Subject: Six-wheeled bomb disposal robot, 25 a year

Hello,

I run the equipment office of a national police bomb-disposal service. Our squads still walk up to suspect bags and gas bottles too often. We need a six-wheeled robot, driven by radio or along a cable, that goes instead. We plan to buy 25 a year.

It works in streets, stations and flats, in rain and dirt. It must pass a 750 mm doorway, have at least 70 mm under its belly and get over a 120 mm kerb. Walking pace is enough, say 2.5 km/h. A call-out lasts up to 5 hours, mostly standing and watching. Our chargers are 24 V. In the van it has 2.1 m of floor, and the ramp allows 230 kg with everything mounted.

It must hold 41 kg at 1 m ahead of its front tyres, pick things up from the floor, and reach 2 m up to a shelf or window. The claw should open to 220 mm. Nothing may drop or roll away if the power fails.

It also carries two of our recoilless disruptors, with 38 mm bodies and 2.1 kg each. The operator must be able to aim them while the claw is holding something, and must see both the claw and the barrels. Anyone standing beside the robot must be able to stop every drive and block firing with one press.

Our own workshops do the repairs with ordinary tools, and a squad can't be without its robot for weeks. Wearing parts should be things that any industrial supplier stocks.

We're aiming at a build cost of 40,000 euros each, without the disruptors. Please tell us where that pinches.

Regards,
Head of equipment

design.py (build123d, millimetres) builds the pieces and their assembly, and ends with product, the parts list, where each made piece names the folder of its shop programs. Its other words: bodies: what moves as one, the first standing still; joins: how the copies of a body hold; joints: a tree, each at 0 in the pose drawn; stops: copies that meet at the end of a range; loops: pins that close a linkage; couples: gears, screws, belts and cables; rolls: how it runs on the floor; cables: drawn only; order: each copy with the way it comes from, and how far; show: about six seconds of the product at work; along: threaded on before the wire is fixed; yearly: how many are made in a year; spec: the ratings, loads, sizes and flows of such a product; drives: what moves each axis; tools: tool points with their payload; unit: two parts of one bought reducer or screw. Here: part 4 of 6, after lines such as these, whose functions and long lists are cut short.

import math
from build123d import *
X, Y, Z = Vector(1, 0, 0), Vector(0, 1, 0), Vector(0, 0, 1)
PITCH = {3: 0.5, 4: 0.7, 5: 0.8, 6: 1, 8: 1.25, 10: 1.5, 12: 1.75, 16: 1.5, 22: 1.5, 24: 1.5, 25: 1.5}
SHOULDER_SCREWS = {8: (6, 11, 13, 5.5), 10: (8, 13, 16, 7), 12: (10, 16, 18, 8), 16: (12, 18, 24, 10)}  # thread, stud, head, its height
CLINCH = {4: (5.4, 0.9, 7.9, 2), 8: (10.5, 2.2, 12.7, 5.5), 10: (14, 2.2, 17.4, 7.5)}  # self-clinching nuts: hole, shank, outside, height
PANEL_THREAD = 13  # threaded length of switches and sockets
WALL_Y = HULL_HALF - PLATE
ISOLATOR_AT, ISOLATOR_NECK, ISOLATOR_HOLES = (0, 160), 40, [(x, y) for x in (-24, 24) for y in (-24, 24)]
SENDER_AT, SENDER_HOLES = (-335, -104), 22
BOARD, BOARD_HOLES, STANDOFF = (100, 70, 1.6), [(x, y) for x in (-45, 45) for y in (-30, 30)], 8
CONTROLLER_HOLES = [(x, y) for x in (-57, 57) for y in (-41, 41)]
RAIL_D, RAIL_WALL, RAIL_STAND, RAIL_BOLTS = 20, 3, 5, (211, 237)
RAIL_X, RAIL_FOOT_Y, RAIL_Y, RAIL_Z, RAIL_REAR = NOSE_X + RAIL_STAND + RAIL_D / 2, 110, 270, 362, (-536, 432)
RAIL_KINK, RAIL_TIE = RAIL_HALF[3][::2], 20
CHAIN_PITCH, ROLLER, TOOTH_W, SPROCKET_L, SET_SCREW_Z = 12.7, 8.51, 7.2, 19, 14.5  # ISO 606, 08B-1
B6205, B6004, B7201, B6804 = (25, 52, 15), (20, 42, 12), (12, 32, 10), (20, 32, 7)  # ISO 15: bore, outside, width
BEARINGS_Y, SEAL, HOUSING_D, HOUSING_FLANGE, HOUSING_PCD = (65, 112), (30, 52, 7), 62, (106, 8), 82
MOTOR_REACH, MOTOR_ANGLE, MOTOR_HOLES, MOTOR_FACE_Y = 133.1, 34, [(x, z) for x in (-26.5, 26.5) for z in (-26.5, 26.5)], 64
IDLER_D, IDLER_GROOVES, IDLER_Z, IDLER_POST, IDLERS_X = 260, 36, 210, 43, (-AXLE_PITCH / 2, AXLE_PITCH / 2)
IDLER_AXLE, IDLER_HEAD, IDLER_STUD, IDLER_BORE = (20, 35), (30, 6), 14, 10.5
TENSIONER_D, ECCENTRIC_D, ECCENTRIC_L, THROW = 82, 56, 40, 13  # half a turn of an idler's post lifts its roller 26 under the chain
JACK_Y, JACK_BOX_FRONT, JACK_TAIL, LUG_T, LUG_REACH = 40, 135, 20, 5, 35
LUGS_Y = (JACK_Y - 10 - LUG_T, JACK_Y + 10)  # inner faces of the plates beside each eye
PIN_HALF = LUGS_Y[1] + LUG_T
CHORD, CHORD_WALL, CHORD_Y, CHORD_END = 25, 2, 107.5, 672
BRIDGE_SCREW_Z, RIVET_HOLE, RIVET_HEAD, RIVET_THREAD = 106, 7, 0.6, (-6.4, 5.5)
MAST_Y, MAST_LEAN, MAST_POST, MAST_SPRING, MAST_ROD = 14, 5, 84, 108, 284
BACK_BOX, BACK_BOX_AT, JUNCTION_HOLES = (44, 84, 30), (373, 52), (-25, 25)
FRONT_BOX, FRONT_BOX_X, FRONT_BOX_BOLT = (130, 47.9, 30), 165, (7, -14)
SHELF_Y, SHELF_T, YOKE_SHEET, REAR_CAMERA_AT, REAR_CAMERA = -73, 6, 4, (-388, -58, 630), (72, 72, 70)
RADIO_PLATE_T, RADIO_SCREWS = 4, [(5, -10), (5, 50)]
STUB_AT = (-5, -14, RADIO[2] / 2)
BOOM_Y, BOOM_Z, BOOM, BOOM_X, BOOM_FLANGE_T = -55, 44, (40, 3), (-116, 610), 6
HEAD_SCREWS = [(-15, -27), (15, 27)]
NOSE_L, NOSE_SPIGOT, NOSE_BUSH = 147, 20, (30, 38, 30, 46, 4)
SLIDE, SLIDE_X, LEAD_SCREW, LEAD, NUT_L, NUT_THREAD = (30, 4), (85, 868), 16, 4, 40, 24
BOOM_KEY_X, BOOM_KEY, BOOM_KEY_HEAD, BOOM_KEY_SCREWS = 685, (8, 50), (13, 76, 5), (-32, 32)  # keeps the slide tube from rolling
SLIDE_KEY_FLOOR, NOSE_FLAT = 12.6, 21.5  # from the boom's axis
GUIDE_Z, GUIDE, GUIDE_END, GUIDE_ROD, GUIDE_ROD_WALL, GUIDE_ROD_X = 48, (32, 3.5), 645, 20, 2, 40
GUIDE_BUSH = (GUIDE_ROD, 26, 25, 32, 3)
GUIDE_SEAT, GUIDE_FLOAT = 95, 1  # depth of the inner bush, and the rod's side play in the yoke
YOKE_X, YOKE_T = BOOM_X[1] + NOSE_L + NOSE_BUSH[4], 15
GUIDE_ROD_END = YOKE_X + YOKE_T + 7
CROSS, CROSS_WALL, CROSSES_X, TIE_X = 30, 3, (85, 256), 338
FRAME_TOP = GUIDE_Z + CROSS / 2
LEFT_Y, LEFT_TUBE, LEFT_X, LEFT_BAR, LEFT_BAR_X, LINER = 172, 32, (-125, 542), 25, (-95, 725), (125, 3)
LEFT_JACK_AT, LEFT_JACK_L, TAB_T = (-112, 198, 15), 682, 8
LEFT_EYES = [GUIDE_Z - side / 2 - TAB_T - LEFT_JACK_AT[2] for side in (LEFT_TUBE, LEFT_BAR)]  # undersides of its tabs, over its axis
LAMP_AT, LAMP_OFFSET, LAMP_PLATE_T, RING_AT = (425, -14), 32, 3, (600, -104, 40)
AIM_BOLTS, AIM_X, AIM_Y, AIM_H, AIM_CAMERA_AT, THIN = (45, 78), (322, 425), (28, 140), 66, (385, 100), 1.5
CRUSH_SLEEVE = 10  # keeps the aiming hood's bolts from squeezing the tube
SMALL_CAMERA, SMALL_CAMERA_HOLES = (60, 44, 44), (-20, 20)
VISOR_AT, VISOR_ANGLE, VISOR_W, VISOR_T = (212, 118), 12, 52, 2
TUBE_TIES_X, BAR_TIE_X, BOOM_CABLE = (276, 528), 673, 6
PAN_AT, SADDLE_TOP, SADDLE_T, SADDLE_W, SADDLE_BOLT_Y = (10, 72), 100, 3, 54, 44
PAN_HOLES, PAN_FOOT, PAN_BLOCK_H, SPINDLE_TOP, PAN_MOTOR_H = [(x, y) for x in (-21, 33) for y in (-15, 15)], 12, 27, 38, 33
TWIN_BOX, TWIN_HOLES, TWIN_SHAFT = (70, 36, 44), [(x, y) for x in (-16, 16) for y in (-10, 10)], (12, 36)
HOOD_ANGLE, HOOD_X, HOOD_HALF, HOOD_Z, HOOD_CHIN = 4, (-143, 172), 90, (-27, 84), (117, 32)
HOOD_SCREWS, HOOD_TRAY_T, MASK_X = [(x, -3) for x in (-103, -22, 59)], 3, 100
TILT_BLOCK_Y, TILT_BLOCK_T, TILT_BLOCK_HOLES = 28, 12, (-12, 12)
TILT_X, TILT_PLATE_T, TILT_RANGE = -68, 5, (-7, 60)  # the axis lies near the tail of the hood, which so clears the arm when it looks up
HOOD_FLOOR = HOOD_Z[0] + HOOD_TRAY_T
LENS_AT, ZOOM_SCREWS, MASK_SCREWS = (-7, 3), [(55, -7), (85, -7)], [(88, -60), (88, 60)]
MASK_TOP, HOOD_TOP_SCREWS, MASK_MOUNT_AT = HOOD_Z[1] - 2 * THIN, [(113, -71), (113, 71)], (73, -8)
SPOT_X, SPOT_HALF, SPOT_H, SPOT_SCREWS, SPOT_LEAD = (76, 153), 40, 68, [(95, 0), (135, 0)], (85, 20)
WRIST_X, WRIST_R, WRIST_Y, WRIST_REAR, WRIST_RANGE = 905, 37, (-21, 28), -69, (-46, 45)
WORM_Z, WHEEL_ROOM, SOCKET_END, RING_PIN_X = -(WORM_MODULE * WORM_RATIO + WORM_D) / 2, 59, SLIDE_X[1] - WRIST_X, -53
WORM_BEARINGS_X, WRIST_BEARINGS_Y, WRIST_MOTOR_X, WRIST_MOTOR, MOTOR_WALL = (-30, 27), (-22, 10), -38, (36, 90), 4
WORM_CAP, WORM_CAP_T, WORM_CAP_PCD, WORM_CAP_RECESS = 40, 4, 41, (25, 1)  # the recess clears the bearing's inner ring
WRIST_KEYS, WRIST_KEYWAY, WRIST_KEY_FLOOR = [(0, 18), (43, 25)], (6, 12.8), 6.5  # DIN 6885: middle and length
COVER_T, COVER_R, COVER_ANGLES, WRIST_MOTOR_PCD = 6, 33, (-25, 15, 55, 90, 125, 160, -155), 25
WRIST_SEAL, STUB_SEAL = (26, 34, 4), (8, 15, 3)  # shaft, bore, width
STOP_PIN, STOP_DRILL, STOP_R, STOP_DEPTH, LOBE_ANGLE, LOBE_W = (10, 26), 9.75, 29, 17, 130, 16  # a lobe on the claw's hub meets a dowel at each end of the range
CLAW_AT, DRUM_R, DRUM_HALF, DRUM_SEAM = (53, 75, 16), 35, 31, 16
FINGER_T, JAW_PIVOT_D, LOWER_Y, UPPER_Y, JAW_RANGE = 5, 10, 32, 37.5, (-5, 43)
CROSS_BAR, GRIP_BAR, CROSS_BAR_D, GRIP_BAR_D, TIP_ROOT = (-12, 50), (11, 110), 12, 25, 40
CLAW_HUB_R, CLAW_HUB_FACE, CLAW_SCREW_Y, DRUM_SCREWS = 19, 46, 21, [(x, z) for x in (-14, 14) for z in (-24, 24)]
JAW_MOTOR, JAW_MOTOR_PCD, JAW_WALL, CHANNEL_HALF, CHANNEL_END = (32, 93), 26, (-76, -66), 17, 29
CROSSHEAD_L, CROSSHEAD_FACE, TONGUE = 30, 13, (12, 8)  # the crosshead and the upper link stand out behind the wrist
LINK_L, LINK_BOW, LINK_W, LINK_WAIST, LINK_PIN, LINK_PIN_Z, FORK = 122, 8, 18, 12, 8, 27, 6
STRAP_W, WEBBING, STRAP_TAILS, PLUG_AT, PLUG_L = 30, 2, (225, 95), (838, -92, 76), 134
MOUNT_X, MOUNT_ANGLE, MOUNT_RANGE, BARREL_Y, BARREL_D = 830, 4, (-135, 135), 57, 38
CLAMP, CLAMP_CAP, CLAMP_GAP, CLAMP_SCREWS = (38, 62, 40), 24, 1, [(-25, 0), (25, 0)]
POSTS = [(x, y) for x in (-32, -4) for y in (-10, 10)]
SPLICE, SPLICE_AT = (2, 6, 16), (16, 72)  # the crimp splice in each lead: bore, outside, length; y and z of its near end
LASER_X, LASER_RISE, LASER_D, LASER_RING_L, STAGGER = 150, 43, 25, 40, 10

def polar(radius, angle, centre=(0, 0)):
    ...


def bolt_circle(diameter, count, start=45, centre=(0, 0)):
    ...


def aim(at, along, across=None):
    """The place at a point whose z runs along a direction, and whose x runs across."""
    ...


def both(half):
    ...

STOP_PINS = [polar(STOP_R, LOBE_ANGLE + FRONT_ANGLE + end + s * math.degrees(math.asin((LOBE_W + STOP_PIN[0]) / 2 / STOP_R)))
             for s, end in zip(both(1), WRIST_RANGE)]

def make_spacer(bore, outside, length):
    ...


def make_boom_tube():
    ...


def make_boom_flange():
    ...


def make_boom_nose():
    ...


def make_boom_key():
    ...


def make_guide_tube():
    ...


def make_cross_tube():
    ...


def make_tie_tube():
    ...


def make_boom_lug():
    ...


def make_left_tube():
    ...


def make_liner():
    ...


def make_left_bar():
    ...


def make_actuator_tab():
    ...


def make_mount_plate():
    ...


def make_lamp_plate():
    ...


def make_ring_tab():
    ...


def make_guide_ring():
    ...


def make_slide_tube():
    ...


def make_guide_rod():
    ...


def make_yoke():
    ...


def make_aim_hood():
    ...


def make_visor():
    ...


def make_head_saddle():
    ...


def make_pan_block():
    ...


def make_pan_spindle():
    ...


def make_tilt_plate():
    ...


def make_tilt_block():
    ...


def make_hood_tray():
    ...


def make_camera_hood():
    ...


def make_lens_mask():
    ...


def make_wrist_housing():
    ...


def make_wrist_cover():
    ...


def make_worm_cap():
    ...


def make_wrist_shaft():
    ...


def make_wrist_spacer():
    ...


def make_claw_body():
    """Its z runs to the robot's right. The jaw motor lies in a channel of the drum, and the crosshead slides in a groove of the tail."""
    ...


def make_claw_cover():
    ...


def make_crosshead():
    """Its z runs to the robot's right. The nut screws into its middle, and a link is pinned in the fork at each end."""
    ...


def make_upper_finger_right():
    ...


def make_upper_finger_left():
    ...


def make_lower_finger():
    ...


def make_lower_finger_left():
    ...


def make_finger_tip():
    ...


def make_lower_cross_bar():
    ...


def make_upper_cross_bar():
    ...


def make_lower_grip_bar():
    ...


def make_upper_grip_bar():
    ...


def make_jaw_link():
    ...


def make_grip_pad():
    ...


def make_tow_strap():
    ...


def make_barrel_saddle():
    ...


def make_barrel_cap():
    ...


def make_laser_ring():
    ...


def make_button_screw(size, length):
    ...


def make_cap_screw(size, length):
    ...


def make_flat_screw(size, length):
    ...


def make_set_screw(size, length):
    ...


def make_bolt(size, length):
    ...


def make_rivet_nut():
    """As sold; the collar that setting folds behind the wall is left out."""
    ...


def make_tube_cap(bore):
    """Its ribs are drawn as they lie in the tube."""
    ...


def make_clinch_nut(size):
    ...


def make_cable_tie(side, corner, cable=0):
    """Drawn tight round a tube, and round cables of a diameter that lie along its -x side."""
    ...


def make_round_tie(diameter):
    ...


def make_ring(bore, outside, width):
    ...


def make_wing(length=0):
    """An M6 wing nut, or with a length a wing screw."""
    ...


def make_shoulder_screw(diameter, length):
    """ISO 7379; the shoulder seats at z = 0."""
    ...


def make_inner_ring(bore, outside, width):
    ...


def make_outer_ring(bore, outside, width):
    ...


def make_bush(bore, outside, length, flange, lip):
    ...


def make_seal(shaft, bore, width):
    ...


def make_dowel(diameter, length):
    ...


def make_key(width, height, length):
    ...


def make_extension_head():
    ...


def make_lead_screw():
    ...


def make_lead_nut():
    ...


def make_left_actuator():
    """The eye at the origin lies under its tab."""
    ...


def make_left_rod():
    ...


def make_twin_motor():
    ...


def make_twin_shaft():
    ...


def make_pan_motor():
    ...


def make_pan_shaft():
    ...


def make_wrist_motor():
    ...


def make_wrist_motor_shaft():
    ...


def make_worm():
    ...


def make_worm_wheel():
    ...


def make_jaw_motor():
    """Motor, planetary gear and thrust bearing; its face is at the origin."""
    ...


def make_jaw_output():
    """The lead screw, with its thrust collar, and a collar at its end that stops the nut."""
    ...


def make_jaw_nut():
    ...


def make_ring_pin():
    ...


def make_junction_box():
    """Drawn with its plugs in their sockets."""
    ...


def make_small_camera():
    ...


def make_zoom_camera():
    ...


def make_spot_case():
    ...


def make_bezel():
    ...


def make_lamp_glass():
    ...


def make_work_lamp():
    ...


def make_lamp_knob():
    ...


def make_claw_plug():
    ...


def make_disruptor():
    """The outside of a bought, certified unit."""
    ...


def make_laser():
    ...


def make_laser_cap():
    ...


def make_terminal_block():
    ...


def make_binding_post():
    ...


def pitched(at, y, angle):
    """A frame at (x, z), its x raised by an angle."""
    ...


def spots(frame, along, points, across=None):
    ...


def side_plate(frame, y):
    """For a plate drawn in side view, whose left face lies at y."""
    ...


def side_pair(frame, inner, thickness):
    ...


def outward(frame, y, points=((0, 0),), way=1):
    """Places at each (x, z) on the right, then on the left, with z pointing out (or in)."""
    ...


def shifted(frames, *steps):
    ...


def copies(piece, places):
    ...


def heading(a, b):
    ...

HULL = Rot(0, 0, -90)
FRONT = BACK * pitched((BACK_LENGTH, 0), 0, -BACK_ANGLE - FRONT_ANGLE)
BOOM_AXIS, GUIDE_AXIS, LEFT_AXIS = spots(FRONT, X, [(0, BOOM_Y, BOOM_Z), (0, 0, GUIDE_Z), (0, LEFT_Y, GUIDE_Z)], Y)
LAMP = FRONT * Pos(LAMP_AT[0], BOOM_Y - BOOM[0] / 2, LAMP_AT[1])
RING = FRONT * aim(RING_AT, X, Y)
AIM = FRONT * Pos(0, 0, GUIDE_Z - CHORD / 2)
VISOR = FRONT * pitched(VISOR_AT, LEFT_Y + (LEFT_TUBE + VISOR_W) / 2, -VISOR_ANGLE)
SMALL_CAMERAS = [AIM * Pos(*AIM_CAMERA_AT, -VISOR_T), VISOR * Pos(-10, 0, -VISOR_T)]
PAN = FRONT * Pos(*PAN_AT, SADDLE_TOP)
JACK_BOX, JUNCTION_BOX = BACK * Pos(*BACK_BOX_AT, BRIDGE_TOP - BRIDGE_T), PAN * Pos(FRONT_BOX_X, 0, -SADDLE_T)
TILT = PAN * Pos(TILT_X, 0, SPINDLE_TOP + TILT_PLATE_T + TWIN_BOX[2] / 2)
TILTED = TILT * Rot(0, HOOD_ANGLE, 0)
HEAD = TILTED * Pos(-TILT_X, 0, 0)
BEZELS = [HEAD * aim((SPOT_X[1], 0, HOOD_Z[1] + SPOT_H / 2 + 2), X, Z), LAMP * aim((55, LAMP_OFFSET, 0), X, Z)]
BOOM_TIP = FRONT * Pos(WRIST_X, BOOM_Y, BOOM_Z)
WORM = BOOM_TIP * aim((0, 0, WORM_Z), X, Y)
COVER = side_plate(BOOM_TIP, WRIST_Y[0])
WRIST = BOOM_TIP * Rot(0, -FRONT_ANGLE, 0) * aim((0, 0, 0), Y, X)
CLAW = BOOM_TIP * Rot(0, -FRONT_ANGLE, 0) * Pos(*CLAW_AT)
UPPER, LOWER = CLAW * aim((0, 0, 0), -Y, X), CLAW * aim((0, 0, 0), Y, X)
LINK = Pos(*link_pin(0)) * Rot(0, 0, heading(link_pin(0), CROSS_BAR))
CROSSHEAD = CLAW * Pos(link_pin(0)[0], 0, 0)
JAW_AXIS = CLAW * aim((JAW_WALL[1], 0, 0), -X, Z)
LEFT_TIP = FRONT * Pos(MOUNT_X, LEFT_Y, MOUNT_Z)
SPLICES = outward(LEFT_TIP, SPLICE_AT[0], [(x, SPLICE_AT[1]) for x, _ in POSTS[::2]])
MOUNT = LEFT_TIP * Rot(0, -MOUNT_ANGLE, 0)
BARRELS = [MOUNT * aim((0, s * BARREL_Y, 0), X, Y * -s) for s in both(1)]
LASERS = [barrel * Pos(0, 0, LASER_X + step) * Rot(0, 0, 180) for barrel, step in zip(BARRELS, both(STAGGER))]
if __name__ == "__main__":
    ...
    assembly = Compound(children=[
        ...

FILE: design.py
        side_plate(FRONT, -LUGS_Y[1]) * make_boom_lug(),  # Boom lug-1
        *copies(make_cross_tube(), spots(FRONT, Y, [(x, 0, GUIDE_Z) for x in CROSSES_X], Z)),  # Cross tube
        FRONT * aim((TIE_X, 0, GUIDE_Z), Y, Z) * make_tie_tube(),  # Tie tube-1
        BOOM_AXIS * make_boom_tube(),  # Boom tube-1
        BOOM_AXIS * Pos(0, 0, BOOM_X[0]) * make_boom_flange(),  # Boom flange-1
        BOOM_AXIS * Pos(0, 0, BOOM_X[1]) * make_boom_nose(),  # Boom nose-1
        BOOM_AXIS * Pos(0, 0, BOOM_X[1] + NOSE_L) * make_bush(*NOSE_BUSH),  # Nose bush-1
        BOOM_AXIS * aim((NOSE_FLAT, 0, BOOM_KEY_X), X, Z) * make_boom_key(),  # Boom key-1
        *copies(make_cap_screw(4, 10), spots(BOOM_AXIS, X, [(NOSE_FLAT + BOOM_KEY_HEAD[2], 0, BOOM_KEY_X + z) for z in BOOM_KEY_SCREWS])),  # Boom key screw
        GUIDE_AXIS * make_guide_tube(),  # Guide tube-1
        GUIDE_AXIS * Pos(0, 0, GUIDE_END) * make_bush(*GUIDE_BUSH),  # Guide bush-1
        GUIDE_AXIS * Pos(0, 0, GUIDE_END - GUIDE_SEAT) * make_ring(*GUIDE_BUSH[:3]),  # Inner guide bush-1
        LEFT_AXIS * make_left_tube(),  # Left tube-1
        LEFT_AXIS * Pos(0, 0, LEFT_X[1]) * make_liner(),  # Liner-1
        FRONT * Pos(BOOM_X[0], BOOM_Y, BOOM_Z) * make_extension_head(),  # Extension head-1
        *copies(make_button_screw(6, 16), spots(BOOM_AXIS, Z, [(x, y, BOOM_X[0] + BOOM_FLANGE_T) for x, y in HEAD_SCREWS])),  # Extension screw
        FRONT * Pos(*LEFT_JACK_AT) * make_left_actuator(),  # Left actuator-1
        side_plate(FRONT, BOOM_Y - BOOM[0] / 2) * make_lamp_plate(),  # Lamp plate-1
        LAMP * make_work_lamp(),  # Work lamp-1
        BEZELS[1] * make_bezel(),  # Work lamp bezel-1
        BEZELS[1] * make_lamp_glass(),  # Work lamp glass-1
        LAMP * aim((0, -LAMP_PLATE_T, 0), -Y) * make_lamp_knob(),  # Lamp knob-1
        RING * Pos(0, 0, -LUG_T) * make_ring_tab(),  # Ring tab-1
        RING * make_guide_ring(),  # Guide ring-1
        *copies(make_button_screw(4, 10), spots(RING, Z, [(x, y, 5) for x, y in bolt_circle(40, 2, 15)])),  # Ring screw
        AIM * make_aim_hood(),  # Aim hood-1
        *copies(make_ring(6.4, CRUSH_SLEEVE, CHORD), spots(AIM, Z, [(TIE_X, y, 0) for y in AIM_BOLTS])),  # Crush sleeve
        *copies(make_bolt(6, 40), spots(AIM, -Z, [(TIE_X, y, -VISOR_T) for y in AIM_BOLTS])),  # Aim bolt
        *copies(make_wing(), spots(AIM, Z, [(TIE_X, y, CHORD) for y in AIM_BOLTS], X + Y)),  # Aim wing nut
        VISOR * make_visor(),  # Visor-1
        *copies(make_small_camera(), SMALL_CAMERAS),  # Small camera
        *copies(make_button_screw(4, 8), shifted(SMALL_CAMERAS, *[Pos(x, 0, VISOR_T) for x in SMALL_CAMERA_HOLES])),  # Small camera screw
        FRONT * Pos(*PAN_AT, FRAME_TOP + RIVET_HEAD) * make_head_saddle(),  # Head saddle-1
        *copies(make_rivet_nut(), spots(FRONT, Z, [(x, PAN_AT[1] + y, FRAME_TOP) for x in CROSSES_X for y in both(SADDLE_BOLT_Y)])),  # Saddle rivet nut
        *copies(make_bolt(5, 16), spots(FRONT, Z, [(x, PAN_AT[1] + y, FRAME_TOP + RIVET_HEAD + SADDLE_T) for x in CROSSES_X for y in both(SADDLE_BOLT_Y)])),  # Saddle bolt
        PAN * Pos(0, 0, -SADDLE_T) * make_pan_motor(),  # Pan motor-1
        PAN * make_pan_block(),  # Pan block-1
        *copies(make_cap_screw(4, 45), spots(PAN, -Z, [(x, y, -SADDLE_T - PAN_MOTOR_H) for x, y in PAN_HOLES])),  # Pan screw
        *copies(make_outer_ring(*B6804), shifted([PAN], PAN_BLOCK_H - 2 * B6804[2], PAN_BLOCK_H - B6804[2])),  # Pan bearing outer
        JUNCTION_BOX * make_junction_box(),  # Junction box-1
        *copies(make_bolt(5, 10), outward(JUNCTION_BOX, SADDLE_W / 2, [FRONT_BOX_BOLT])),  # Junction box screw
        *copies(make_actuator_tab(), [FRONT * Pos(LEFT_JACK_AT[0] + x, LEFT_Y, LEFT_JACK_AT[2] + z) for x, z in zip((0, LEFT_JACK_L), LEFT_EYES)]),  # Actuator tab
        *copies(make_shoulder_screw(8, 12), spots(FRONT * Pos(*LEFT_JACK_AT), -Z, [(x, 0, z) for x, z in zip((0, LEFT_JACK_L), LEFT_EYES)])),  # Actuator screw
        *copies(make_inner_ring(*B6804), shifted([PAN], PAN_BLOCK_H - 2 * B6804[2], PAN_BLOCK_H - B6804[2])),  # Pan bearing inner
        PAN * aim((0, 0, -SADDLE_T), Z, -X) * make_pan_shaft(),  # Pan shaft-1
        PAN * make_pan_spindle(),  # Pan spindle-1
        PAN * aim((-9, 0, 7), -X) * make_set_screw(4, 6),  # Pan set screw-1
        PAN * Pos(0, 0, SPINDLE_TOP) * make_tilt_plate(),  # Tilt plate-1
        *copies(make_button_screw(5, 10), spots(PAN, -Z, [(x, y, SPINDLE_TOP - 5) for x, y in TWIN_HOLES])),  # Tilt plate screw
        TILT * Rot(0, 0, 180) * make_twin_motor(),  # Tilt motor-1
        *copies(make_button_screw(5, 12), spots(PAN, -Z, [(TILT_X + x, y, SPINDLE_TOP) for x, y in TWIN_HOLES])),  # Tilt motor screw
        TILTED * aim((0, 0, 0), Y, Z) * make_twin_shaft(),  # Tilt shaft-1
        *copies(make_tilt_block(), side_pair(TILTED, TILT_BLOCK_Y, TILT_BLOCK_T)),  # Tilt block
        *copies(make_set_screw(5, 8), spots(TILTED, Z, [(0, y, 13) for y in both(TILT_BLOCK_Y + TILT_BLOCK_T / 2)])),  # Tilt set screw
        *copies(make_button_screw(4, 10), spots(TILTED, -Z, [(x, y, HOOD_Z[0]) for x in TILT_BLOCK_HOLES for y in both(TILT_BLOCK_Y + TILT_BLOCK_T / 2)])),  # Tilt block screw
        HEAD * make_hood_tray(),  # Hood tray-1
        HEAD * make_zoom_camera(),  # Zoom camera-1
        *copies(make_button_screw(4, 10), spots(HEAD, -Z, [(x, y, HOOD_Z[0]) for x, y in ZOOM_SCREWS])),  # Zoom screw
        HEAD * make_lens_mask(),  # Lens mask-1
        *copies(make_clinch_nut(4), outward(HEAD, HOOD_HALF - THIN - HOOD_TRAY_T, HOOD_SCREWS, -1) + spots(HEAD, -Z,
                [(x, y, HOOD_Z[0]) for x, y in MASK_SCREWS])),  # Clinch nut
        *copies(make_button_screw(4, 8), spots(HEAD, Z, [(x, y, HOOD_FLOOR + THIN) for x, y in MASK_SCREWS])),  # Mask screw
        *copies(make_clinch_nut(4), spots(HEAD, -Z, [(*at, MASK_TOP) for at in HOOD_TOP_SCREWS])),  # Mask nut
        *copies(make_button_screw(4, 8), spots(HEAD, Z, [(*at, HOOD_Z[1]) for at in HOOD_TOP_SCREWS])),  # Hood top screw
        HEAD * make_camera_hood(),  # Camera hood-1
        *copies(make_button_screw(4, 8), outward(HEAD, HOOD_HALF, HOOD_SCREWS)),  # Hood screw
        HEAD * Pos(0, 0, HOOD_Z[1]) * make_spot_case(),  # Spotlight-1
        BEZELS[0] * make_bezel(),  # Spotlight bezel-1
        BEZELS[0] * make_lamp_glass(),  # Spotlight glass-1
        *copies(make_button_screw(4, 8), spots(HEAD, -Z, [(x, y, HOOD_Z[1] - THIN) for x, y in SPOT_SCREWS])),  # Spotlight screw
        BOOM_AXIS * Pos(0, 0, BOOM_X[0]) * make_lead_screw(),  # Lead screw-1
        BOOM_AXIS * Pos(0, 0, SLIDE_X[0]) * make_lead_nut(),  # Lead nut-1
        BOOM_AXIS * make_slide_tube(),  # Slide tube-1
        GUIDE_AXIS * make_guide_rod(),  # Guide rod-1
        *copies(make_tube_cap(GUIDE_ROD - 2 * GUIDE_ROD_WALL), [GUIDE_AXIS * aim(Z * GUIDE_ROD_X, -Z), GUIDE_AXIS * Pos(0, 0, GUIDE_ROD_END)]),  # Guide rod cap
        FRONT * aim((YOKE_X, 0, 0), X, Y) * make_yoke(),  # Yoke-1
        *copies(make_cap_screw(6, 45), spots(FRONT, Z, [(YOKE_X + YOKE_T / 2, y, BOOM_Z + 21) for y in (BOOM_Y, 0)])),  # Yoke screw
        BOOM_TIP * make_wrist_housing(),  # Wrist housing-1
        BOOM_TIP * aim((RING_PIN_X, WRIST_Y[0], 0), -Y, Z) * make_ring_pin(),  # Ring pin-1
        WORM * Pos(0, 0, WRIST_MOTOR_X) * make_wrist_motor(),  # Wrist motor-1
        *copies(make_cap_screw(3, 8), spots(WORM, Z, [(x, y, WRIST_MOTOR_X + MOTOR_WALL) for x, y in bolt_circle(WRIST_MOTOR_PCD, 4)])),  # Wrist motor screw
        *copies(make_outer_ring(*B7201), shifted([WORM], *WORM_BEARINGS_X)),  # Worm bearing outer
        WORM * Pos(0, 0, WRIST_R) * make_worm_cap(),  # Worm cap-1
        *copies(make_button_screw(4, 12), spots(WORM, Z, [(x, y, WRIST_R + WORM_CAP_T) for x, y in bolt_circle(WORM_CAP_PCD, 4)])),  # Worm cap screw
        *copies(make_outer_ring(*B6004), shifted([WRIST], *WRIST_BEARINGS_Y)),  # Wrist bearing outer
        COVER * make_wrist_cover(),  # Wrist cover-1
        *copies(make_cap_screw(3, 12), spots(COVER, Z, [(*polar(COVER_R, angle), COVER_T) for angle in COVER_ANGLES])),  # Wrist cover screw
        WRIST * Pos(0, 0, WRIST_Y[1] - WRIST_SEAL[2]) * make_seal(*WRIST_SEAL),  # Wrist seal-1
        COVER * Pos(0, 0, COVER_T - 0.5) * make_seal(*STUB_SEAL),  # Stub seal-1
        *copies(make_dowel(*STOP_PIN), spots(BOOM_TIP, Y, [(x, WRIST_Y[1] - STOP_DEPTH, z) for x, z in STOP_PINS])),  # Wrist stop
        FRONT * Pos(*PLUG_AT) * make_claw_plug(),  # Claw plug-1
        WORM * Pos(0, 0, WRIST_MOTOR_X) * make_wrist_motor_shaft(),  # Wrist motor shaft-1
        WORM * make_worm(),  # Worm-1
        *copies(make_inner_ring(*B7201), shifted([WORM], *WORM_BEARINGS_X)),  # Worm bearing inner
        WRIST * make_wrist_shaft(),  # Wrist shaft-1
        WRIST * make_worm_wheel(),  # Worm wheel-1
        *copies(make_key(6, 6, WRIST_KEYS[0][1]), [WRIST * aim((s * WRIST_KEY_FLOOR, 0, WRIST_KEYS[0][0]), X * s, Z) for s in both(1)]),  # Wrist key
        *copies(make_key(6, 6, WRIST_KEYS[1][1]), [WRIST * aim((s * WRIST_KEY_FLOOR, 0, WRIST_KEYS[1][0]), X * s, Z) for s in both(1)]),  # Claw key
        *copies(make_inner_ring(*B6004), shifted([WRIST], *WRIST_BEARINGS_Y)),  # Wrist bearing inner
        WRIST * Pos(0, 0, WRIST_BEARINGS_Y[1] + B6004[2]) * make_wrist_spacer(),  # Wrist spacer-1
        WRIST * aim((0, CLAW_HUB_R + 2, CLAW_AT[1] - CLAW_SCREW_Y), Y) * make_button_screw(5, 25),  # Claw screw-1
        UPPER * make_claw_body(),  # Claw body-1

        LOWER * Pos(0, 0, DRUM_SEAM) * make_claw_cover(),  # Claw cover-1
        *copies(make_flat_screw(4, 25), spots(LOWER, Z, [(*hole, DRUM_HALF) for hole in DRUM_SCREWS])),  # Claw cover screw
        JAW_AXIS * make_jaw_motor(),  # Jaw motor-1
        *copies(make_cap_screw(3, 16), spots(JAW_AXIS, Z, [(x, y, JAW_WALL[1] - JAW_WALL[0]) for x, y in bolt_circle(JAW_MOTOR_PCD, 4)])),  # Jaw motor screw
        *copies(make_shoulder_screw(10, 12), outward(CLAW, DRUM_HALF)),  # Jaw pivot
        JAW_AXIS * make_jaw_output(),  # Jaw output-1
        CROSSHEAD * aim((CROSSHEAD_L / 2, 0, 0), -X, Z) * make_jaw_nut(),  # Jaw nut-1
        side_plate(CROSSHEAD, 0) * make_crosshead(),  # Crosshead-1
        *copies(make_shoulder_screw(LINK_PIN, 16), spots(CROSSHEAD, Y, [(0, -FORK / 2, z) for z in both(LINK_PIN_Z)])),  # Slider pin
        LOWER * Pos(0, 0, -LOWER_Y - FINGER_T) * make_lower_finger(),  # Lower finger-1
        LOWER * Pos(0, 0, LOWER_Y) * make_lower_finger_left(),  # Lower finger left-1
        LOWER * Pos(*CROSS_BAR) * make_lower_cross_bar(),  # Lower cross bar-1
        LOWER * Pos(*GRIP_BAR) * make_lower_grip_bar(),  # Lower grip bar-1
        *copies(make_flat_screw(6, 16), outward(CLAW, LOWER_Y + FINGER_T, [(x, -z) for x, z in (CROSS_BAR, GRIP_BAR)])),  # Lower bar screw
        LOWER * Pos(*GRIP_BAR, -11) * make_grip_pad(),  # Grip pad-1
        CLAW * Pos(GRIP_BAR[0], STRAP_W / 2, -GRIP_BAR[1]) * make_tow_strap(),  # Tow strap-1
        UPPER * Pos(0, 0, UPPER_Y) * make_upper_finger_right(),  # Upper finger right-1
        UPPER * Pos(0, 0, -UPPER_Y - FINGER_T) * make_upper_finger_left(),  # Upper finger left-1
        UPPER * Pos(*CROSS_BAR) * make_upper_cross_bar(),  # Upper cross bar-1
        UPPER * Pos(*GRIP_BAR) * make_upper_grip_bar(),  # Upper grip bar-1
        *copies(make_flat_screw(6, 16), outward(CLAW, UPPER_Y + FINGER_T, [CROSS_BAR, GRIP_BAR])),  # Upper bar screw
        *copies(make_finger_tip(), shifted([LOWER], -LOWER_Y - FINGER_T, LOWER_Y) + shifted([UPPER], UPPER_Y, -UPPER_Y - FINGER_T)),  # Finger tip
        *copies(make_jaw_link(), shifted([LOWER, UPPER], LINK * Pos(0, 0, -FINGER_T / 2))),  # Jaw link
        FRONT * Pos(*LEFT_JACK_AT) * make_left_rod(),  # Left rod-1
        LEFT_AXIS * make_left_bar(),  # Left bar-1
        LEFT_TIP * Pos(0, 0, -TWIN_BOX[2] / 2 - LUG_T) * make_mount_plate(),  # Mount plate-1
        LEFT_TIP * make_twin_motor(),  # Mount motor-1
        *copies(make_button_screw(5, 12), spots(LEFT_TIP, -Z, [(x, y, -TWIN_BOX[2] / 2 - LUG_T) for x, y in TWIN_HOLES])),  # Mount screw
        LEFT_TIP * Pos(0, 0, TWIN_BOX[2] / 2) * make_terminal_block(),  # Terminal block-1
        *copies(make_binding_post(), spots(LEFT_TIP, Z, [(x, y, TWIN_BOX[2] / 2 + 14) for x, y in POSTS])),  # Binding post
        *copies(make_button_screw(5, 12), spots(LEFT_TIP, Z, [(x, y, TWIN_BOX[2] / 2 + 5) for x, y in TWIN_HOLES[2:]])),  # Terminal screw
        MOUNT * aim((0, 0, 0), Y, X) * make_twin_shaft(),  # Mount shaft-1
        *copies(make_barrel_saddle(), BARRELS),  # Barrel saddle
        *copies(make_set_screw(6, 12), shifted(BARRELS, Pos(CLAMP[0] - 9, 0, 17))),  # Saddle set screw
        *copies(make_barrel_cap(), BARRELS),  # Barrel cap
        *copies(make_wing(35), shifted(BARRELS, *[aim((-CLAMP_CAP, y, z), -X, Z) for y, z in CLAMP_SCREWS])),  # Barrel screw
        *copies(make_disruptor(), [barrel * Pos(0, 0, step) for barrel, step in zip(BARRELS, both(STAGGER))]),  # Disruptor
        *copies(make_laser_ring(), LASERS),  # Laser ring
        *copies(make_set_screw(5, 6), shifted(LASERS, aim((0, -BARREL_D / 2 - 6, 0), -Y))),  # Ring set screw
        *copies(make_laser(), shifted(LASERS, Pos(0, LASER_RISE))),  # Laser
        *copies(make_laser_cap(), shifted(LASERS, Pos(0, LASER_RISE))),  # Laser cap
        *copies(make_set_screw(4, 4), shifted(LASERS, aim((0, LASER_RISE + LASER_D / 2 + 4, 0), Y))),  # Laser set screw
        *copies(make_spacer(*SPLICE), SPLICES),  # Splice
        HULL * pitched(RAIL_KINK, -RAIL_Y, heading(RAIL_KINK, RAIL_REAR)) * aim((RAIL_TIE, 0, 0), X, Y) * make_round_tie(RAIL_D),  # Rail tie-1
        *copies(make_cable_tie(LEFT_TUBE, CHORD_WALL), shifted([LEFT_AXIS], *TUBE_TIES_X)),  # Tube tie
        LEFT_AXIS * Pos(0, 0, BAR_TIE_X) * make_cable_tie(LEFT_BAR, CHORD_WALL, BOOM_CABLE),  # Bar tie-1
    ])


# ---------------------------------------------------------------- the product

SHEET, BILLET, STEEL, S355 = "aluminium 5052-H32", "aluminium 6061-T6", "mild steel S235", "structural steel S355"
ALLOY, STAINLESS, ACETAL, RUBBER, FOAM = "alloy steel 42CrMo4", "stainless steel 304", "acetal (POM)", "rubber EPDM", "foam"
BLUE, BLACK, ANODISED, ZINC, OLIVE, CADMIUM = "#3fa2e8 paint", "#222326 paint", "#26272a anodised", "zinc steel", "#8a7440 paint", "#8f8c74 paint"
GEAR_MOTOR = "worm gear motor 24 V 750 W 40 A, 3000 rpm, 30:1, with spring-applied brake"
WHEEL = "pneumatic wheel 13 x 5.00-6, lug tread, keyed hub 25"
IDLER = "semi-pneumatic wheel 260 x 30, plain bore 20"
JACK = "linear actuator 24 V 20 A, 8000 N, 25 mm/s unloaded, stroke 240 with settable ends, built to 320 shut, self-locking, with slip clutch"
EXTENDER = "lead screw actuator kit 24 V 5 A, 1500 N: worm head with slip clutch, screw Tr16 x 4 and nut"
LEFT_JACK = "tubular linear actuator 24 V 2 A, 500 N, 17 mm/s, stroke 505"
PAN_MOTOR = "camera pan worm gear motor 24 V 1 A, 10 rpm, 3.5 N m, with centre switch"
TWIN_MOTOR = "worm gear motor 24 V 3 rpm, 10 N m, two 12 mm shafts, with slip clutch"
WRIST_DRIVE = "sealed planetary gear motor 36 mm, 24 V 3 A, 27 rpm, 12 N m"
WORM_SET = "worm reducer set 27:1, module 2, centres 38, hardened worm and wheel, self-locking, 160 N m at 1 rpm"
JAW_DRIVE = "sealed planetary gear motor 32 mm with lead screw Tr10 x 2 and nut, 24 V 2 A, 1500 N, 6 mm/s, self-locking to 3000 N"
WORK_LAMP, SPOTLIGHT = "halogen work lamp 12 V 20 W", "halogen spotlight 12 V 20 W"
LASER, TERMINALS = "aiming laser 3 mW, red, 12 V", "terminal block with four binding posts"
EDGE_TRIM = "rubber edge trim for 6 mm plate"
KEY_SWITCH, CABLE_TIE = "key switch 22 mm, 24 V 6 A, for panels to 6 mm", ("cable tie 3.6 x 200, cut to length", "PA6", "white plastic", 0.6)
WORM_BEARING = "angular contact ball bearing 7201 B, 12 x 32 x 10"
RIVET_NUT_M5 = "blind rivet nut M5, reduced head, sheet 0.5-3, steel"
PIVOT_BUSH = ("flanged sintered bush 20 x 25 x 25, flange 30 x 2.5", "sintered bronze", "bronze", 33)
SIDES = {"right": -1, "left": 1}
WHEELS = [f"{side} {row} wheel" for side in SIDES for row in ("rear", "middle", "front")]
IDLER_BODIES = [f"{side} {row} idler" for side in SIDES for row in ("rear", "front")]
ROLLER_BODIES = [idler.replace("idler", "tensioner") for idler in IDLER_BODIES]
JACK_BODIES = [f"{side} {joint} jack" for joint in ("shoulder", "elbow") for side in SIDES]
ROD_BODIES = [jack + " rod" for jack in JACK_BODIES]


def point(frame, *at):
    return [round(v, 3) for v in (frame * Pos(*at or (0, 0, 0))).position]


def way(frame, along):
    return [round(v, 6) for v in (frame * Pos(along)).position - frame.position]


def male(size, z0, z1):
    return [{"male": True, "d": size, "pitch": PITCH[size], "from": [0, 0, z0], "to": [0, 0, z1]}]


def female(size, depth, starts, along):
    return [{"male": False, "d": size, "pitch": PITCH[size], "from": list(Vector(s)), "to": list(Vector(s) + along * depth)} for s in starts]


def made(material, finish, threads=None):
    return {"material": material, "finish": finish, **({"threads": threads} if threads else {})}


def bought(name, material, finish, grams, threads=None):
    return {"bought": name, "grams": grams, **made(material, finish, threads)}


def fastener(name):
    return {"bought": name, "material": "stainless steel", "finish": "stainless steel"}


def shoulder_screw(diameter, length):
    size, stud, head, height = SHOULDER_SCREWS[diameter]
    grams = round(0.006 * (size ** 2 * stud + diameter ** 2 * length + head ** 2 * height))
    return bought(f"shoulder screw {diameter} x {length}, M{size}, ISO 7379", "stainless steel", "stainless steel", grams, male(size, 0, -stud))


def clinch_nut(size, grams):
    _, neck, _, height = CLINCH[size]
    return bought(f"self-clinching nut M{size}", "stainless steel", "stainless steel", grams, female(size, neck + height, [(0, 0, -neck)], Z))


def panel_nut(size, grams):
    return bought(f"panel nut M{size}x1.5", "brass", "nickel", grams, female(size, 5, [(0, 0, 0)], Z))


TWIN_THREADS = [t for s in both(1) for t in female(5, 10, [(x, y, s * TWIN_BOX[2] / 2) for x, y in TWIN_HOLES], Z * -s)]

# The parts list: the body of each copy, and what the piece is.
# The two lead nuts, the idlers' axles, and all screws that have no lock nut and aren't turned by hand, go in with sealing thread locker
# The wrist is packed with grease; its cover, cap and motor, and the flanges on the hull, are bedded in liquid gasket
# Each plug on the decoder board and the bridge boards has its own number of poles or coding pins, and fits only its own socket
PARTS = {
    "Hull side": (["hull"] * 2, made(SHEET, BLUE)),
    "Hull floor": (["hull"], made(SHEET, BLUE)),
    "Nose plate": (["hull"], made(SHEET, BLUE)),
    "Tail plate": (["hull"], made(SHEET, BLUE)),
    "Top frame": (["hull"], made(SHEET, BLUE)),
    "Bulkhead": (["hull"], made(SHEET, BLUE)),
    "Lid tab": (["hull"] * 2, made(SHEET, BLUE)),
    "Battery tray": (["hull"], made(SHEET, BLUE)),
    "Tray lining": (["hull"], made(FOAM, "black rubber")),
    "Battery": (["hull"] * 2, bought("sealed lead-acid battery 12 V 55 Ah, 229 x 138 x 208, with covered quick-release terminals", "ABS", "dark grey plastic", 17500)),
    "Battery strap": (["hull"] * 2, made(SHEET, "aluminium")),
    "Strap screw": (["hull"] * 4, fastener("ISO7380 M6x16")),
    "Strap nut": (["hull"] * 4, fastener("ISO7040 M6")),
    "Power panel": (["hull"], made(SHEET, "aluminium")),
    "Panel screw": (["hull"] * 3, fastener("ISO7380 M6x12")),
    "Contactor": (["hull"], bought("sealed contactor 250 A, 12 V coil", "PA6", "black plastic", 430)),
    "Fuse block": (["hull"], bought("fuse block 32 V with a 200 A bolt-down fuse and blade fuses of 20, 15 and 5 A", "PA6", "black plastic", 140)),
    "Contactor screw": (["hull"] * 4, fastener("ISO7380 M4x8")),
    "Nose stud": (["hull"] * 4, fastener("ISO4017 M6x25")),
    "Nose wing nut": (["hull"] * 4, fastener("DIN315 M6")),
    "Arming key": (["hull"], bought(KEY_SWITCH + ", key comes out only when off", "PA6", "chrome", 60, male(22, 0, -PANEL_THREAD))),
    "Tether socket": (["hull"], bought("sealed bayonet socket, 4 pins and a coaxial contact", "aluminium", OLIVE, 35, male(22, 0, -PANEL_THREAD))),
    "Key switch": (["hull"], bought(KEY_SWITCH, "PA6", "chrome", 60, male(22, 0, -PANEL_THREAD))),
    "Charging socket": (["hull"], bought("sealed bayonet socket, 2 pins, 23 A", "aluminium", OLIVE, 35, male(22, 0, -PANEL_THREAD))),
    "Tail nut": (["hull"] * 4, panel_nut(22, 10)),
    "Isolator": (["hull"], bought("sealed battery isolator 48 V 275 A", "PA6", "red plastic", 190, female(5, 10, ISOLATOR_HOLES, -Z))),
    "Isolator screw": (["hull"] * 4, fastener("ISO7380 M5x12")),
    "Jack gland": (["hull"], bought("long-thread cable gland M25x1.5 for 11 to 15 mm", "PA6", "black plastic", 16, male(25, 0, -PANEL_THREAD))),
    "Jack gland nut": (["hull"], panel_nut(25, 12)),
    "Shoulder bracket": (["hull"], made(STEEL, BLACK)),
    "Bracket tie": (["hull"] * 2, made(STEEL, BLACK)),
    "Tie screw": (["hull"] * 4, fastener("ISO7380 M8x20")),
    "Vent": (["hull"], bought("membrane vent plug M16x1.5", "PA6", "black plastic", 5, male(16, 0, -PANEL_THREAD))),
    "Vent nut": (["hull"], panel_nut(16, 7)),
    "Bracket bolt": (["hull"] * 2, fastener("ISO4017 M10x25")),
    "Stay bolt": (["hull"] * 2, fastener("ISO4017 M10x30")),
    "Bracket nut": (["hull"] * 4, fastener("ISO7040 M10")),
    "Rail stay": (["hull"] * 2, made(STEEL, BLACK)),
    "Guard rail": (["hull"], made(STAINLESS, "stainless steel")),
    "Rail cap": (["hull"] * 2, bought("ribbed tube end cap for a 14 mm bore", "HDPE", "grey plastic", 1)),
    "Rail spacer": (["hull"] * 4, bought("spacer sleeve 6.4 x 12 x 5", "stainless steel", "stainless steel", 3)),
    "Rail bolt": (["hull"] * 4, fastener("ISO4017 M6x40")),
    "Rail nut": (["hull"] * 4, fastener("ISO7040 M6")),
    "Hoop bolt": (["hull"] * 2, fastener("ISO4017 M6x30")),
    "Deck gasket": (["hull"], made(FOAM, "black rubber")),
    "Deck": (["hull"], made(SHEET, BLUE)),
    "Deck screw": (["hull"] * 10, fastener("ISO7380 M8x20")),
    "Arm rest": (["hull"] * 2, made(ACETAL, "dark grey plastic")),
    "Rest screw": (["hull"] * 4, fastener("ISO10642 M6x20")),
    "Anchor foot": (["hull"], made(STEEL, BLUE)),
    "Anchor lug": (["hull"] * 4, made(S355, BLUE)),
    "Anchor screw": (["hull"] * 4, fastener("ISO7380 M8x20")),
    "Drive controller": (["hull"] * 2, bought("two-channel motor controller 24 V, 2 x 60 A, with settable current limits and brake outputs", "aluminium", ANODISED, 520,
        female(4, 10, CONTROLLER_HOLES, -Z))),
    "Controller screw": (["hull"] * 8, fastener("ISO7380 M4x12")),
    "Bridge board": (["hull"] * 4, made("FR4", "green")),
    "Decoder board": (["hull"], made("FR4", "green")),
    "Standoff": (["hull"] * 20, bought("male-female hexagon standoff M3 x 8 + 6, 5.5 across flats, brass", "brass", "nickel", 1.7,
        male(3, 0, -6) + female(3, 6, [(0, 0, STANDOFF)], -Z))),
    "Board screw": (["hull"] * 20, fastener("ISO7380 M3x6")),
    "Converter": (["hull"], bought("dc-dc converter 24 V to 12 V, 120 W", "aluminium", "aluminium", 260)),
    "Video switch": (["hull"], bought("command receiver with video switch, 4 inputs, 12 V 2 W", "aluminium", ANODISED, 80)),
    "Arm fuse block": (["hull"], bought("fuse block 32 V with minus bar and blade fuses of 7.5, 7.5, 3, 3 and 3 A", "PA6", "black plastic", 60)),
    "Firing unit": (["hull"], bought("certified two-channel disruptor firing unit 24 V 2 A, isolated, with key and permit inputs", "aluminium", ANODISED, 110)),
    "Module screw": (["hull"] * 8, fastener("ISO7380 M4x8")),
    "Box gasket": (["hull"], made(FOAM, "black rubber")),
    "Box cover": (["hull"], made(SHEET, BLUE)),
    "Box foot": (["hull"] * 2, made(SHEET, BLUE)),
    "Deck stop": (["hull"] * 10, bought("spacer ring 8.4 x 14 x 2", "stainless steel", "stainless steel", 1.5)),
    "Deck edge trim": (["hull"], bought(EDGE_TRIM + ", 170 long", "rubber", "black rubber", 4)),
    "Bulkhead edge trim": (["hull"], bought(EDGE_TRIM + ", 260 long", "rubber", "black rubber", 6)),
    "Box wing screw": (["hull"] * 4, bought("wing screw DIN 316 M6 x 12", "stainless steel", "stainless steel", 9, male(6, 0, -12))),
    "Harness plug": (["hull"], bought("sealed push-pull socket M24 with its keyed plug, 30 pins of 3.5 A", "brass", "nickel", 120, male(24, 0, -PANEL_THREAD))),
    "Cable gland": (["hull"] * 4, bought("long-thread cable gland M16x1.5 for 4 to 8 mm", "PA6", "black plastic", 8, male(16, 0, -PANEL_THREAD))),
    "Gland nut": (["hull"] * 4, panel_nut(16, 7)),
    "Plug nut": (["hull"], panel_nut(24, 11)),
    "Tie mount": (["hull"] * 4 + ["head"], bought("cable tie mount with M4 insert", "PA6", "black plastic", 2, female(4, 7, [(0, 0, 0)], Z))),
    "Tie mount screw": (["hull"] * 4 + ["head"], fastener("ISO7380 M4x8")),
    "Microphone unit": (["hull"], bought("intercom unit 12 V 1 W", "ASA", "white plastic", 45, female(4, 9, [(x, 0) for x in both(SENDER_HOLES)], Z))),
    "Microphone screw": (["hull"] * 2, fastener("ISO7380 M4x8")),
    "Lid seal": (["hull"] * 2, made(FOAM, "black rubber")),
    "Nose seal": (["hull"], made(FOAM, "black rubber")),
    "Lid": (["hull"], made(SHEET, BLUE)),
    "Lid wing screw": (["hull"] * 4, bought("wing screw DIN 316 M6 x 16", "stainless steel", "stainless steel", 10, male(6, 0, -16))),
    "Lip screw": (["hull"], fastener("ISO7380 M4x10")),
    "Radio post": (["hull"] * 2, bought("spacer sleeve 6.4 x 14 x 25", "aluminium", ANODISED, 9)),
    "Radio plate": (["hull"], made(S355, BLACK)),
    "Radio post screw": (["hull"] * 2, fastener("ISO7380 M6x35")),
    "Radio": (["hull"], bought("video radio 12 V 6 W", "ASA", "white plastic", 420,
        female(4, 9, [(x, 0, z) for x, z in RADIO_SCREWS], -Y) + female(6, 8, [STUB_AT], -Z))),
    "Stub aerial": (["hull"], bought("rubber stub aerial 2.4 GHz with M6 stud", "TPU", "dark grey plastic", 14, male(6, 0, -7))),
    "Radio screw": (["hull"] * 2, fastener("ISO7380 M4x10")),
    "Right gear motor": (["hull"], bought(GEAR_MOTOR + ", right hand", "aluminium and steel", BLACK, 9900,
        female(8, 18, [(x, y, WALL_Y) for x, y in MOTOR_HOLES], -Z))),
    "Left gear motor": (["hull"], bought(GEAR_MOTOR + ", left hand", "aluminium and steel", BLACK, 9900,
        female(8, 18, [(x, y, WALL_Y) for x, y in MOTOR_HOLES], -Z))),
    "Motor screw": (["hull"] * 8, fastener("ISO7380 M8x20")),
    "Bearing housing": (["hull"] * 6, made(BILLET, "aluminium")),
    "Housing nut": (["hull"] * 24, clinch_nut(8, 3.5)),
    "Housing screw": (["hull"] * 24, fastener("ISO10642 M8x20")),
    "Axle bearing outer": (["hull"] * 12, {"bought": "BEARING 6205"}),
    "Axle seal": (["hull"] * 6, bought("rotary shaft seal 30 x 52 x 7, type A, nbr", "rubber", "black rubber", 20)),
    "Drive chain": (["hull"] * 2, bought("roller chain 08B-1, simplex, 44 pitches", "steel", "blackened steel", 390)),
    "Axle chain": (["hull"] * 4, bought("roller chain 08B-1, simplex, 98 pitches", "steel", "blackened steel", 870)),
    "Tensioner": (ROLLER_BODIES, made(ACETAL, "black plastic")),
    "Idler post": (["hull"] * 4, made(BILLET, ANODISED, female(16, IDLER_STUD + 3, [(THROW, 0, IDLER_POST)], -Z))),
    "Idler axle": (["hull"] * 4, made("stainless steel 303", "stainless steel", male(16, -PITCH[16], -IDLER_STUD))),
    "Idler post bolt": (["hull"] * 4, fastener("ISO4017 M10x100")),
    "Idler nut": (["hull"] * 4, clinch_nut(10, 10)),
    "Shoulder pin": (["hull"], made(ALLOY, ZINC)),
    "Shoulder washer": (["hull"] * 2, fastener("ISO7089 M12")),
    "Shoulder nut": (["hull"] * 2, fastener("ISO7040 M12")),
    "Right motor shaft": (["right motor"], bought(GEAR_MOTOR + ", right hand", "steel", "steel", 400)),
    "Left motor shaft": (["left motor"], bought(GEAR_MOTOR + ", left hand", "steel", "steel", 400)),
    "Pinion": (["right motor", "left motor"], bought("sprocket 08B-1, 15 teeth, short hub, bore 20, keyway 6", "steel C45", "steel", 190,
        female(6, 8.7, [(22, 0, SET_SCREW_Z)], -X))),
    "Pinion set screw": (["right motor", "left motor"], fastener("ISO4026 M6x10")),
    "Drive axle": (WHEELS[::3], made(ALLOY, ZINC)),
    "Drive sprocket": (WHEELS[::3], bought("sprocket 08B-1, 30 teeth, short hub, bore 25, keyway 8", "steel C45", "steel", 740,
        female(6, 10.2, [(26, 0, SET_SCREW_Z)], -X))),
    "Drive key": (WHEELS[::3], bought("parallel key DIN6885 A 8 x 7 x 25, steel C45", "steel C45", "bright steel", 10)),
    "Drive set screw": (WHEELS[::3], fastener("ISO4026 M6x10")),
    "Axle": (WHEELS[1:3] + WHEELS[4:], made(ALLOY, ZINC)),
    "Axle bearing inner": ([wheel for wheel in WHEELS for _ in BEARINGS_Y], {"bought": "BEARING 6205"}),
    "Axle sprocket": ([WHEELS[k] for k in (1, 2, 0, 1, 4, 5, 3, 4)],
        bought("sprocket 08B-1, 39 teeth, short hub, bore 25, keyway 8", "steel C45", "blackened steel", 1180)),
    "Sprocket spacer": ([WHEELS[k] for k in (0, 2, 3, 5)], made(BILLET, "aluminium")),
    "Circlip": (WHEELS, bought("shaft circlip DIN 471 25 x 1.2, groove 23.9 x 1.3", "spring steel", "blackened spring steel", 1.8)),
    "Sprocket key": (WHEELS, bought("parallel key DIN6885 A 8 x 7 x 36, steel C45", "steel C45", "bright steel", 15)),
    "Wheel key": (WHEELS, bought("parallel key DIN6885 A 8 x 7 x 50, steel C45", "steel C45", "bright steel", 21)),
    "Wheel spacer": (WHEELS, made(BILLET, "aluminium")),
    "Rim": (WHEELS, bought(WHEEL, "steel", "#f1ead6 paint", 1300)),
    "Tyre": (WHEELS, bought(WHEEL, "rubber", "#3b3835 rubber", 2200)),
    "Valve": (WHEELS, bought(WHEEL, "rubber", "black rubber", 8)),
    "Axle cap": (WHEELS, made(STEEL, "#5a4a40 paint")),
    "Axle screw": (WHEELS, fastener("ISO10642 M10x30")),
    "Idler tyre": (IDLER_BODIES, bought(IDLER, "rubber", "#4a4643 rubber", 900)),
    "Idler hub": (IDLER_BODIES, bought(IDLER, "PA6", "white plastic", 220)),
    "Jack pin": (["back arm", "hull", "back arm", "front arm"] * 2, made(ALLOY, ZINC, male(8, PIN_HALF + PITCH[8], PIN_HALF + 12))),
    "Jack washer": (["back arm", "hull", "back arm", "front arm"] * 2, fastener("ISO7089 M8")),
    "Jack nut": (["back arm", "hull", "back arm", "front arm"] * 2, fastener("ISO7040 M8")),
    "Jack head": (JACK_BODIES, bought(JACK, "zinc alloy and steel", CADMIUM, 1750)),
    "Jack barrel": (JACK_BODIES, bought(JACK, "steel", BLACK, 450)),
    "Jack rod": (ROD_BODIES, bought(JACK, "stainless steel", "stainless steel", 600)),
    "Shoulder sleeve": (["back arm"], made(S355, BLACK)),
    "Shoulder bush": (["back arm"] * 2, bought(*PIVOT_BUSH)),
    "Lower chord": (["back arm"] * 2, made(S355, BLACK)),
    "Chord stub": (["back arm"] * 2, made(S355, BLACK)),
    "Post": (["back arm"] * 2, made(S355, BLACK)),
    "Rear strut": (["back arm"] * 2, made(S355, BLACK)),
    "Front brace": (["back arm"] * 2, made(S355, BLACK)),
    "Web plate": (["back arm"] * 2, made(S355, BLACK)),
    "Jack tube": (["back arm"] * 2, made(S355, BLACK)),
    "Jack tube cap": (["back arm"] * 4, bought("ribbed tube end cap for a 25 mm bore", "HDPE", "black plastic", 3)),
    "Jack lug": (["back arm"] * 8, made(S355, BLACK)),
    "Elbow cheek": (["back arm"] * 4, made(S355, BLACK)),
    "Elbow pin": (["back arm"], made(ALLOY, ZINC)),
    "Elbow washer": (["back arm"] * 2, fastener("ISO7089 M12")),
    "Elbow nut": (["back arm"] * 2, fastener("ISO7040 M12")),
    "Junction": (["back arm"], bought("sealed bayonet connector pair with bracket, 32 pins of 7.5 A", "aluminium", OLIVE, 210)),
    "Junction bolt": (["back arm"], fastener("ISO4017 M8x20")),
    "Junction nut": (["back arm"], fastener("ISO7040 M8")),
    "Mast post": (["back arm"], made(STEEL, BLACK)),
    "Mast spring": (["back arm"], bought("close-wound aerial foot with two M10 studs", "stainless steel", "chrome", 290,
        male(10, 0, -14) + male(10, MAST_SPRING, MAST_SPRING + 14))),
    "Mast rod": (["back arm"], made(BILLET, "aluminium")),
    "Mast sleeve": (["back arm"], bought("foam grip sleeve 18 x 32", "foam", "dark grey rubber", 25)),
    "Line clip": (["back arm"], bought("eye bolt M6 with snap hook", "stainless steel", "stainless steel", 45, male(6, 0, -11))),
    "Camera shelf": (["back arm"], made(STEEL, BLACK)),
    "Camera yoke": (["back arm"], made(STEEL, BLACK)),
    "Shelf screw": (["back arm"] * 2, fastener("ISO7380 M5x10")),
    "Rear camera": (["back arm"], bought("sealed reversing camera 12 V 2 W", "aluminium", BLACK, 330,
        female(5, 10, [(0, -REAR_CAMERA[1] / 2, z) for z in (0, -25)], Y))),
    "Rear camera screw": (["back arm"] * 2, fastener("ISO7380 M5x12")),
    "Aerial bridge": (["back arm"], made(SHEET, BLUE)),
    "Rivet nut": (["back arm"] * 2, bought(RIVET_NUT_M5, "steel", ZINC, 1.6, female(5, RIVET_THREAD[1], [(0, 0, RIVET_THREAD[0])], -Z))),
    "Bridge screw": (["back arm"] * 2, fastener("ISO7380 M5x16")),
    "Whip aerial": (["back arm"], bought("whip aerial 800 mm with M8 stud", "stainless steel", "blackened steel", 45, male(8, 0, -15))),
    "Aerial nut": (["back arm"], fastener("ISO7040 M8")),
    "Jack box": (["back arm"], bought("sealed distribution box 2 x 40 A with four 25 A fuses, keyed sockets and their plugs", "aluminium", BLACK, 300,
        female(4, 9, [(0, y) for y in JUNCTION_HOLES], -Z))),
    "Jack box screw": (["back arm"] * 2, fastener("ISO7380 M4x10")),
    "Stop button": (["back arm", "hull"], bought("sealed emergency stop button 22 mm, 2 NC, 24 V 6 A, with potted lead", "PA6", "red plastic", 56,
        male(22, 0, -PANEL_THREAD))),
    "Stop nut": (["back arm", "hull"], panel_nut(22, 10)),
    "Stop plate": (["hull"], made(SHEET, BLUE)),
    "Stop plate screw": (["hull"] * 2, fastener("ISO7380 M6x35")),
    "Stop plate nut": (["hull"] * 2, fastener("ISO7040 M6")),
    "Reel boss": (["back arm"], made(STEEL, BLACK)),
    "Reel screw": (["back arm"], shoulder_screw(12, 50)),
    "Reel shim": (["reel"], bought("shim ring DIN 988 12 x 18 x 0.5", "stainless steel", "stainless steel", 0.6)),
    "Reel drag washer": (["back arm"], {**bought("wave spring washer 15.6 x 12.8 x 0.2, 20 N at 0.9", "spring steel", "bright steel", 0.1), "flexible": True}),
    "Reel flange": (["reel"] * 2, made(SHEET, "#9a9c9c paint")),
    "Reel hub": (["reel"], made(ACETAL, "black plastic")),
    "Flange screw": (["reel"] * 6, fastener("ISO10642 M3x10")),
    "Reel knob": (["reel"], bought("taper handle with M4 insert", "PA6", "white plastic", 6, female(4, 15, [(0, 0, 0)], Z))),
    "Handle screw": (["reel"], fastener("ISO10642 M4x16")),
    "Wire coil": (["reel"], bought("twin wire, 68 m", "PVC", "#d8d4c8 plastic", 1100)),
    "Elbow sleeve": (["front arm"], made(S355, BLACK)),
    "Elbow bush": (["front arm"] * 2, bought(*PIVOT_BUSH)),
    "Keel plate": (["front arm"] * 3, made(S355, BLACK)),
    "Boom lug": (["front arm"], made(S355, BLACK)),
    "Cross tube": (["front arm"] * 2, made(S355, BLACK)),
    "Tie tube": (["front arm"], made(S355, BLACK)),
    "Boom tube": (["front arm"], made(S355, BLACK)),
    "Boom flange": (["front arm"], made(S355, BLACK)),
    "Boom nose": (["front arm"], made(S355, BLACK)),
    "Nose bush": (["front arm"], bought("flanged sintered bush 30 x 38 x 30, flange 46 x 4", "sintered bronze", "bronze", 98)),
    "Boom key": (["front arm"], made("phosphor bronze", "bronze")),
    "Boom key screw": (["front arm"] * 2, fastener("ISO4762 M4x10")),
    "Guide tube": (["front arm"], made(S355, BLACK)),
    "Guide bush": (["front arm"], bought("flanged sintered bush 20 x 26 x 25, flange 32 x 3", "sintered bronze", "bronze", 41)),
    "Inner guide bush": (["front arm"], bought("sintered bronze bush 20 x 26 x 25", "sintered bronze", "bronze", 36)),
    "Left tube": (["front arm"], made(S355, BLACK)),
    "Liner": (["front arm"], made("PA12", "grey plastic")),
    "Extension head": (["front arm"], bought(EXTENDER, "zinc alloy and steel", CADMIUM, 1500, female(6, 14, [(0, y, z) for y, z in HEAD_SCREWS], -X))),
    "Extension screw": (["front arm"] * 2, fastener("ISO7380 M6x16")),
    "Left actuator": (["front arm"], bought(LEFT_JACK, "aluminium", ANODISED, 850)),
    "Lamp plate": (["front arm"], made(STEEL, BLACK)),
    "Work lamp": (["front arm"], bought(WORK_LAMP, "aluminium", BLACK, 170, female(8, 14, [(0, 0, 0)], Y))),
    "Work lamp bezel": (["front arm"], bought(WORK_LAMP, "aluminium", "chrome", 40)),
    "Work lamp glass": (["front arm"], bought(WORK_LAMP, "glass", "clear", 18)),
    "Lamp knob": (["front arm"], bought("knurled thumb screw M8 x 14", "brass", "brass", 55, male(8, 0, -14))),
    "Ring tab": (["front arm"], made(STEEL, BLACK)),
    "Guide ring": (["front arm"], made(ACETAL, "white plastic")),
    "Ring screw": (["front arm"] * 2, fastener("ISO7380 M4x10")),
    "Aim hood": (["front arm"], made(SHEET, BLACK)),
    "Crush sleeve": (["front arm"] * 2, bought("spacer sleeve 6.4 x 10 x 25", "steel", ZINC, 9)),
    "Aim bolt": (["front arm"] * 2, fastener("ISO4017 M6x40")),
    "Aim wing nut": (["front arm"] * 2, fastener("DIN315 M6")),
    "Visor": (["front arm"], made("steel DC01", BLACK)),
    "Small camera": (["front arm"] * 2, bought("sealed colour camera 12 V 2 W", "aluminium", ANODISED, 160,
        female(4, 9, [(x, 0) for x in SMALL_CAMERA_HOLES], -Z))),
    "Small camera screw": (["front arm"] * 4, fastener("ISO7380 M4x8")),
    "Head saddle": (["front arm"], made(SHEET, BLACK)),
    "Saddle rivet nut": (["front arm"] * 4, bought(RIVET_NUT_M5, "steel", ZINC, 1.6, female(5, RIVET_THREAD[1], [(0, 0, RIVET_THREAD[0])], -Z))),
    "Saddle bolt": (["front arm"] * 4, fastener("ISO4017 M5x16")),
    "Pan motor": (["front arm"], bought(PAN_MOTOR, "zinc alloy", "zinc alloy", 390)),
    "Pan block": (["front arm"], made(BILLET, ANODISED)),
    "Pan screw": (["front arm"] * 4, fastener("ISO4762 M4x45")),
    "Pan bearing outer": (["front arm"] * 2, {"bought": "BEARING 6804"}),
    "Junction box": (["front arm"], bought("sealed distribution box with 12 keyed M12 sockets and their plugs", "aluminium", BLACK, 380,
        [t for s in both(1) for t in female(5, 10, [(FRONT_BOX_BOLT[0], s * FRONT_BOX[1] / 2, FRONT_BOX_BOLT[1])], Y * -s)])),
    "Junction box screw": (["front arm"] * 2, fastener("ISO4017 M5x10")),
    "Actuator tab": (["front arm", "left boom"], made(STEEL, BLACK)),
    "Actuator screw": (["front arm", "left boom"], shoulder_screw(8, 12)),
    "Pan bearing inner": (["pan"] * 2, {"bought": "BEARING 6804"}),
    "Pan shaft": (["pan"], bought(PAN_MOTOR, "steel", "steel", 19)),
    "Pan spindle": (["pan"], made(BILLET, ANODISED)),
    "Pan set screw": (["pan"], fastener("ISO4026 M4x6")),
    "Tilt plate": (["pan"], made(S355, BLACK)),
    "Tilt plate screw": (["pan"] * 4, fastener("ISO7380 M5x10")),
    "Tilt motor": (["pan"], bought(TWIN_MOTOR, "zinc alloy", BLACK, 520, TWIN_THREADS)),
    "Tilt motor screw": (["pan"] * 4, fastener("ISO7380 M5x12")),
    "Tilt shaft": (["head"], bought(TWIN_MOTOR, "steel", "steel", 60)),
    "Tilt block": (["head"] * 2, made(BILLET, ANODISED)),
    "Tilt set screw": (["head"] * 2, fastener("ISO4026 M5x8")),
    "Tilt block screw": (["head"] * 4, fastener("ISO7380 M4x10")),
    "Hood tray": (["head"], made(SHEET, BLUE)),
    "Zoom camera": (["head"], bought("colour zoom camera 30x, 12 V 5 W", "aluminium", "black plastic", 310,
        female(4, 9, [(x, y, HOOD_FLOOR) for x, y in ZOOM_SCREWS], Z))),
    "Zoom screw": (["head"] * 2, fastener("ISO7380 M4x10")),
    "Lens mask": (["head"], made(SHEET, BLACK)),
    "Clinch nut": (["head"] * 8, fastener("CLINCH M4")),
    "Mask screw": (["head"] * 2, fastener("ISO7380 M4x8")),
    "Mask nut": (["head"] * 2, fastener("CLINCH M4")),
    "Hood top screw": (["head"] * 2, fastener("ISO7380 M4x8")),
    "Camera hood": (["head"], made(SHEET, BLUE)),
    "Hood screw": (["head"] * 6, fastener("ISO7380 M4x8")),
    "Spotlight": (["head"], bought(SPOTLIGHT, "aluminium", "#35363a paint", 190, female(4, 9, SPOT_SCREWS, Z))),
    "Spotlight bezel": (["head"], bought(SPOTLIGHT, "aluminium", "chrome", 40)),
    "Spotlight glass": (["head"], bought(SPOTLIGHT, "glass", "clear", 18)),
    "Spotlight screw": (["head"] * 2, fastener("ISO7380 M4x8")),
    "Lead screw": (["lead screw"], bought(EXTENDER, "steel", "steel", 950)),
    "Lead nut": (["claw boom"], bought(EXTENDER, "bronze", "bronze", 290, male(24, 0, NUT_THREAD))),
    "Slide tube": (["claw boom"], made(ALLOY, "blackened steel")),
    "Guide rod": (["claw boom"], made(ALLOY, "blackened steel")),
    "Guide rod cap": (["claw boom"] * 2, bought("ribbed tube end cap for a 16 mm bore", "HDPE", "black plastic", 1)),
    "Yoke": (["claw boom"], made(BILLET, ANODISED)),
    "Yoke screw": (["claw boom"] * 2, fastener("ISO4762 M6x45")),
    "Wrist housing": (["claw boom"], made(BILLET, ANODISED)),
    "Ring pin": (["claw boom"], bought("ring-headed locking screw M8 x 50", "stainless steel", "stainless steel", 30, male(8, -34, -50))),
    "Wrist motor": (["claw boom"], bought(WRIST_DRIVE, "steel", BLACK, 520, female(3, 6, bolt_circle(WRIST_MOTOR_PCD, 4), -Z))),
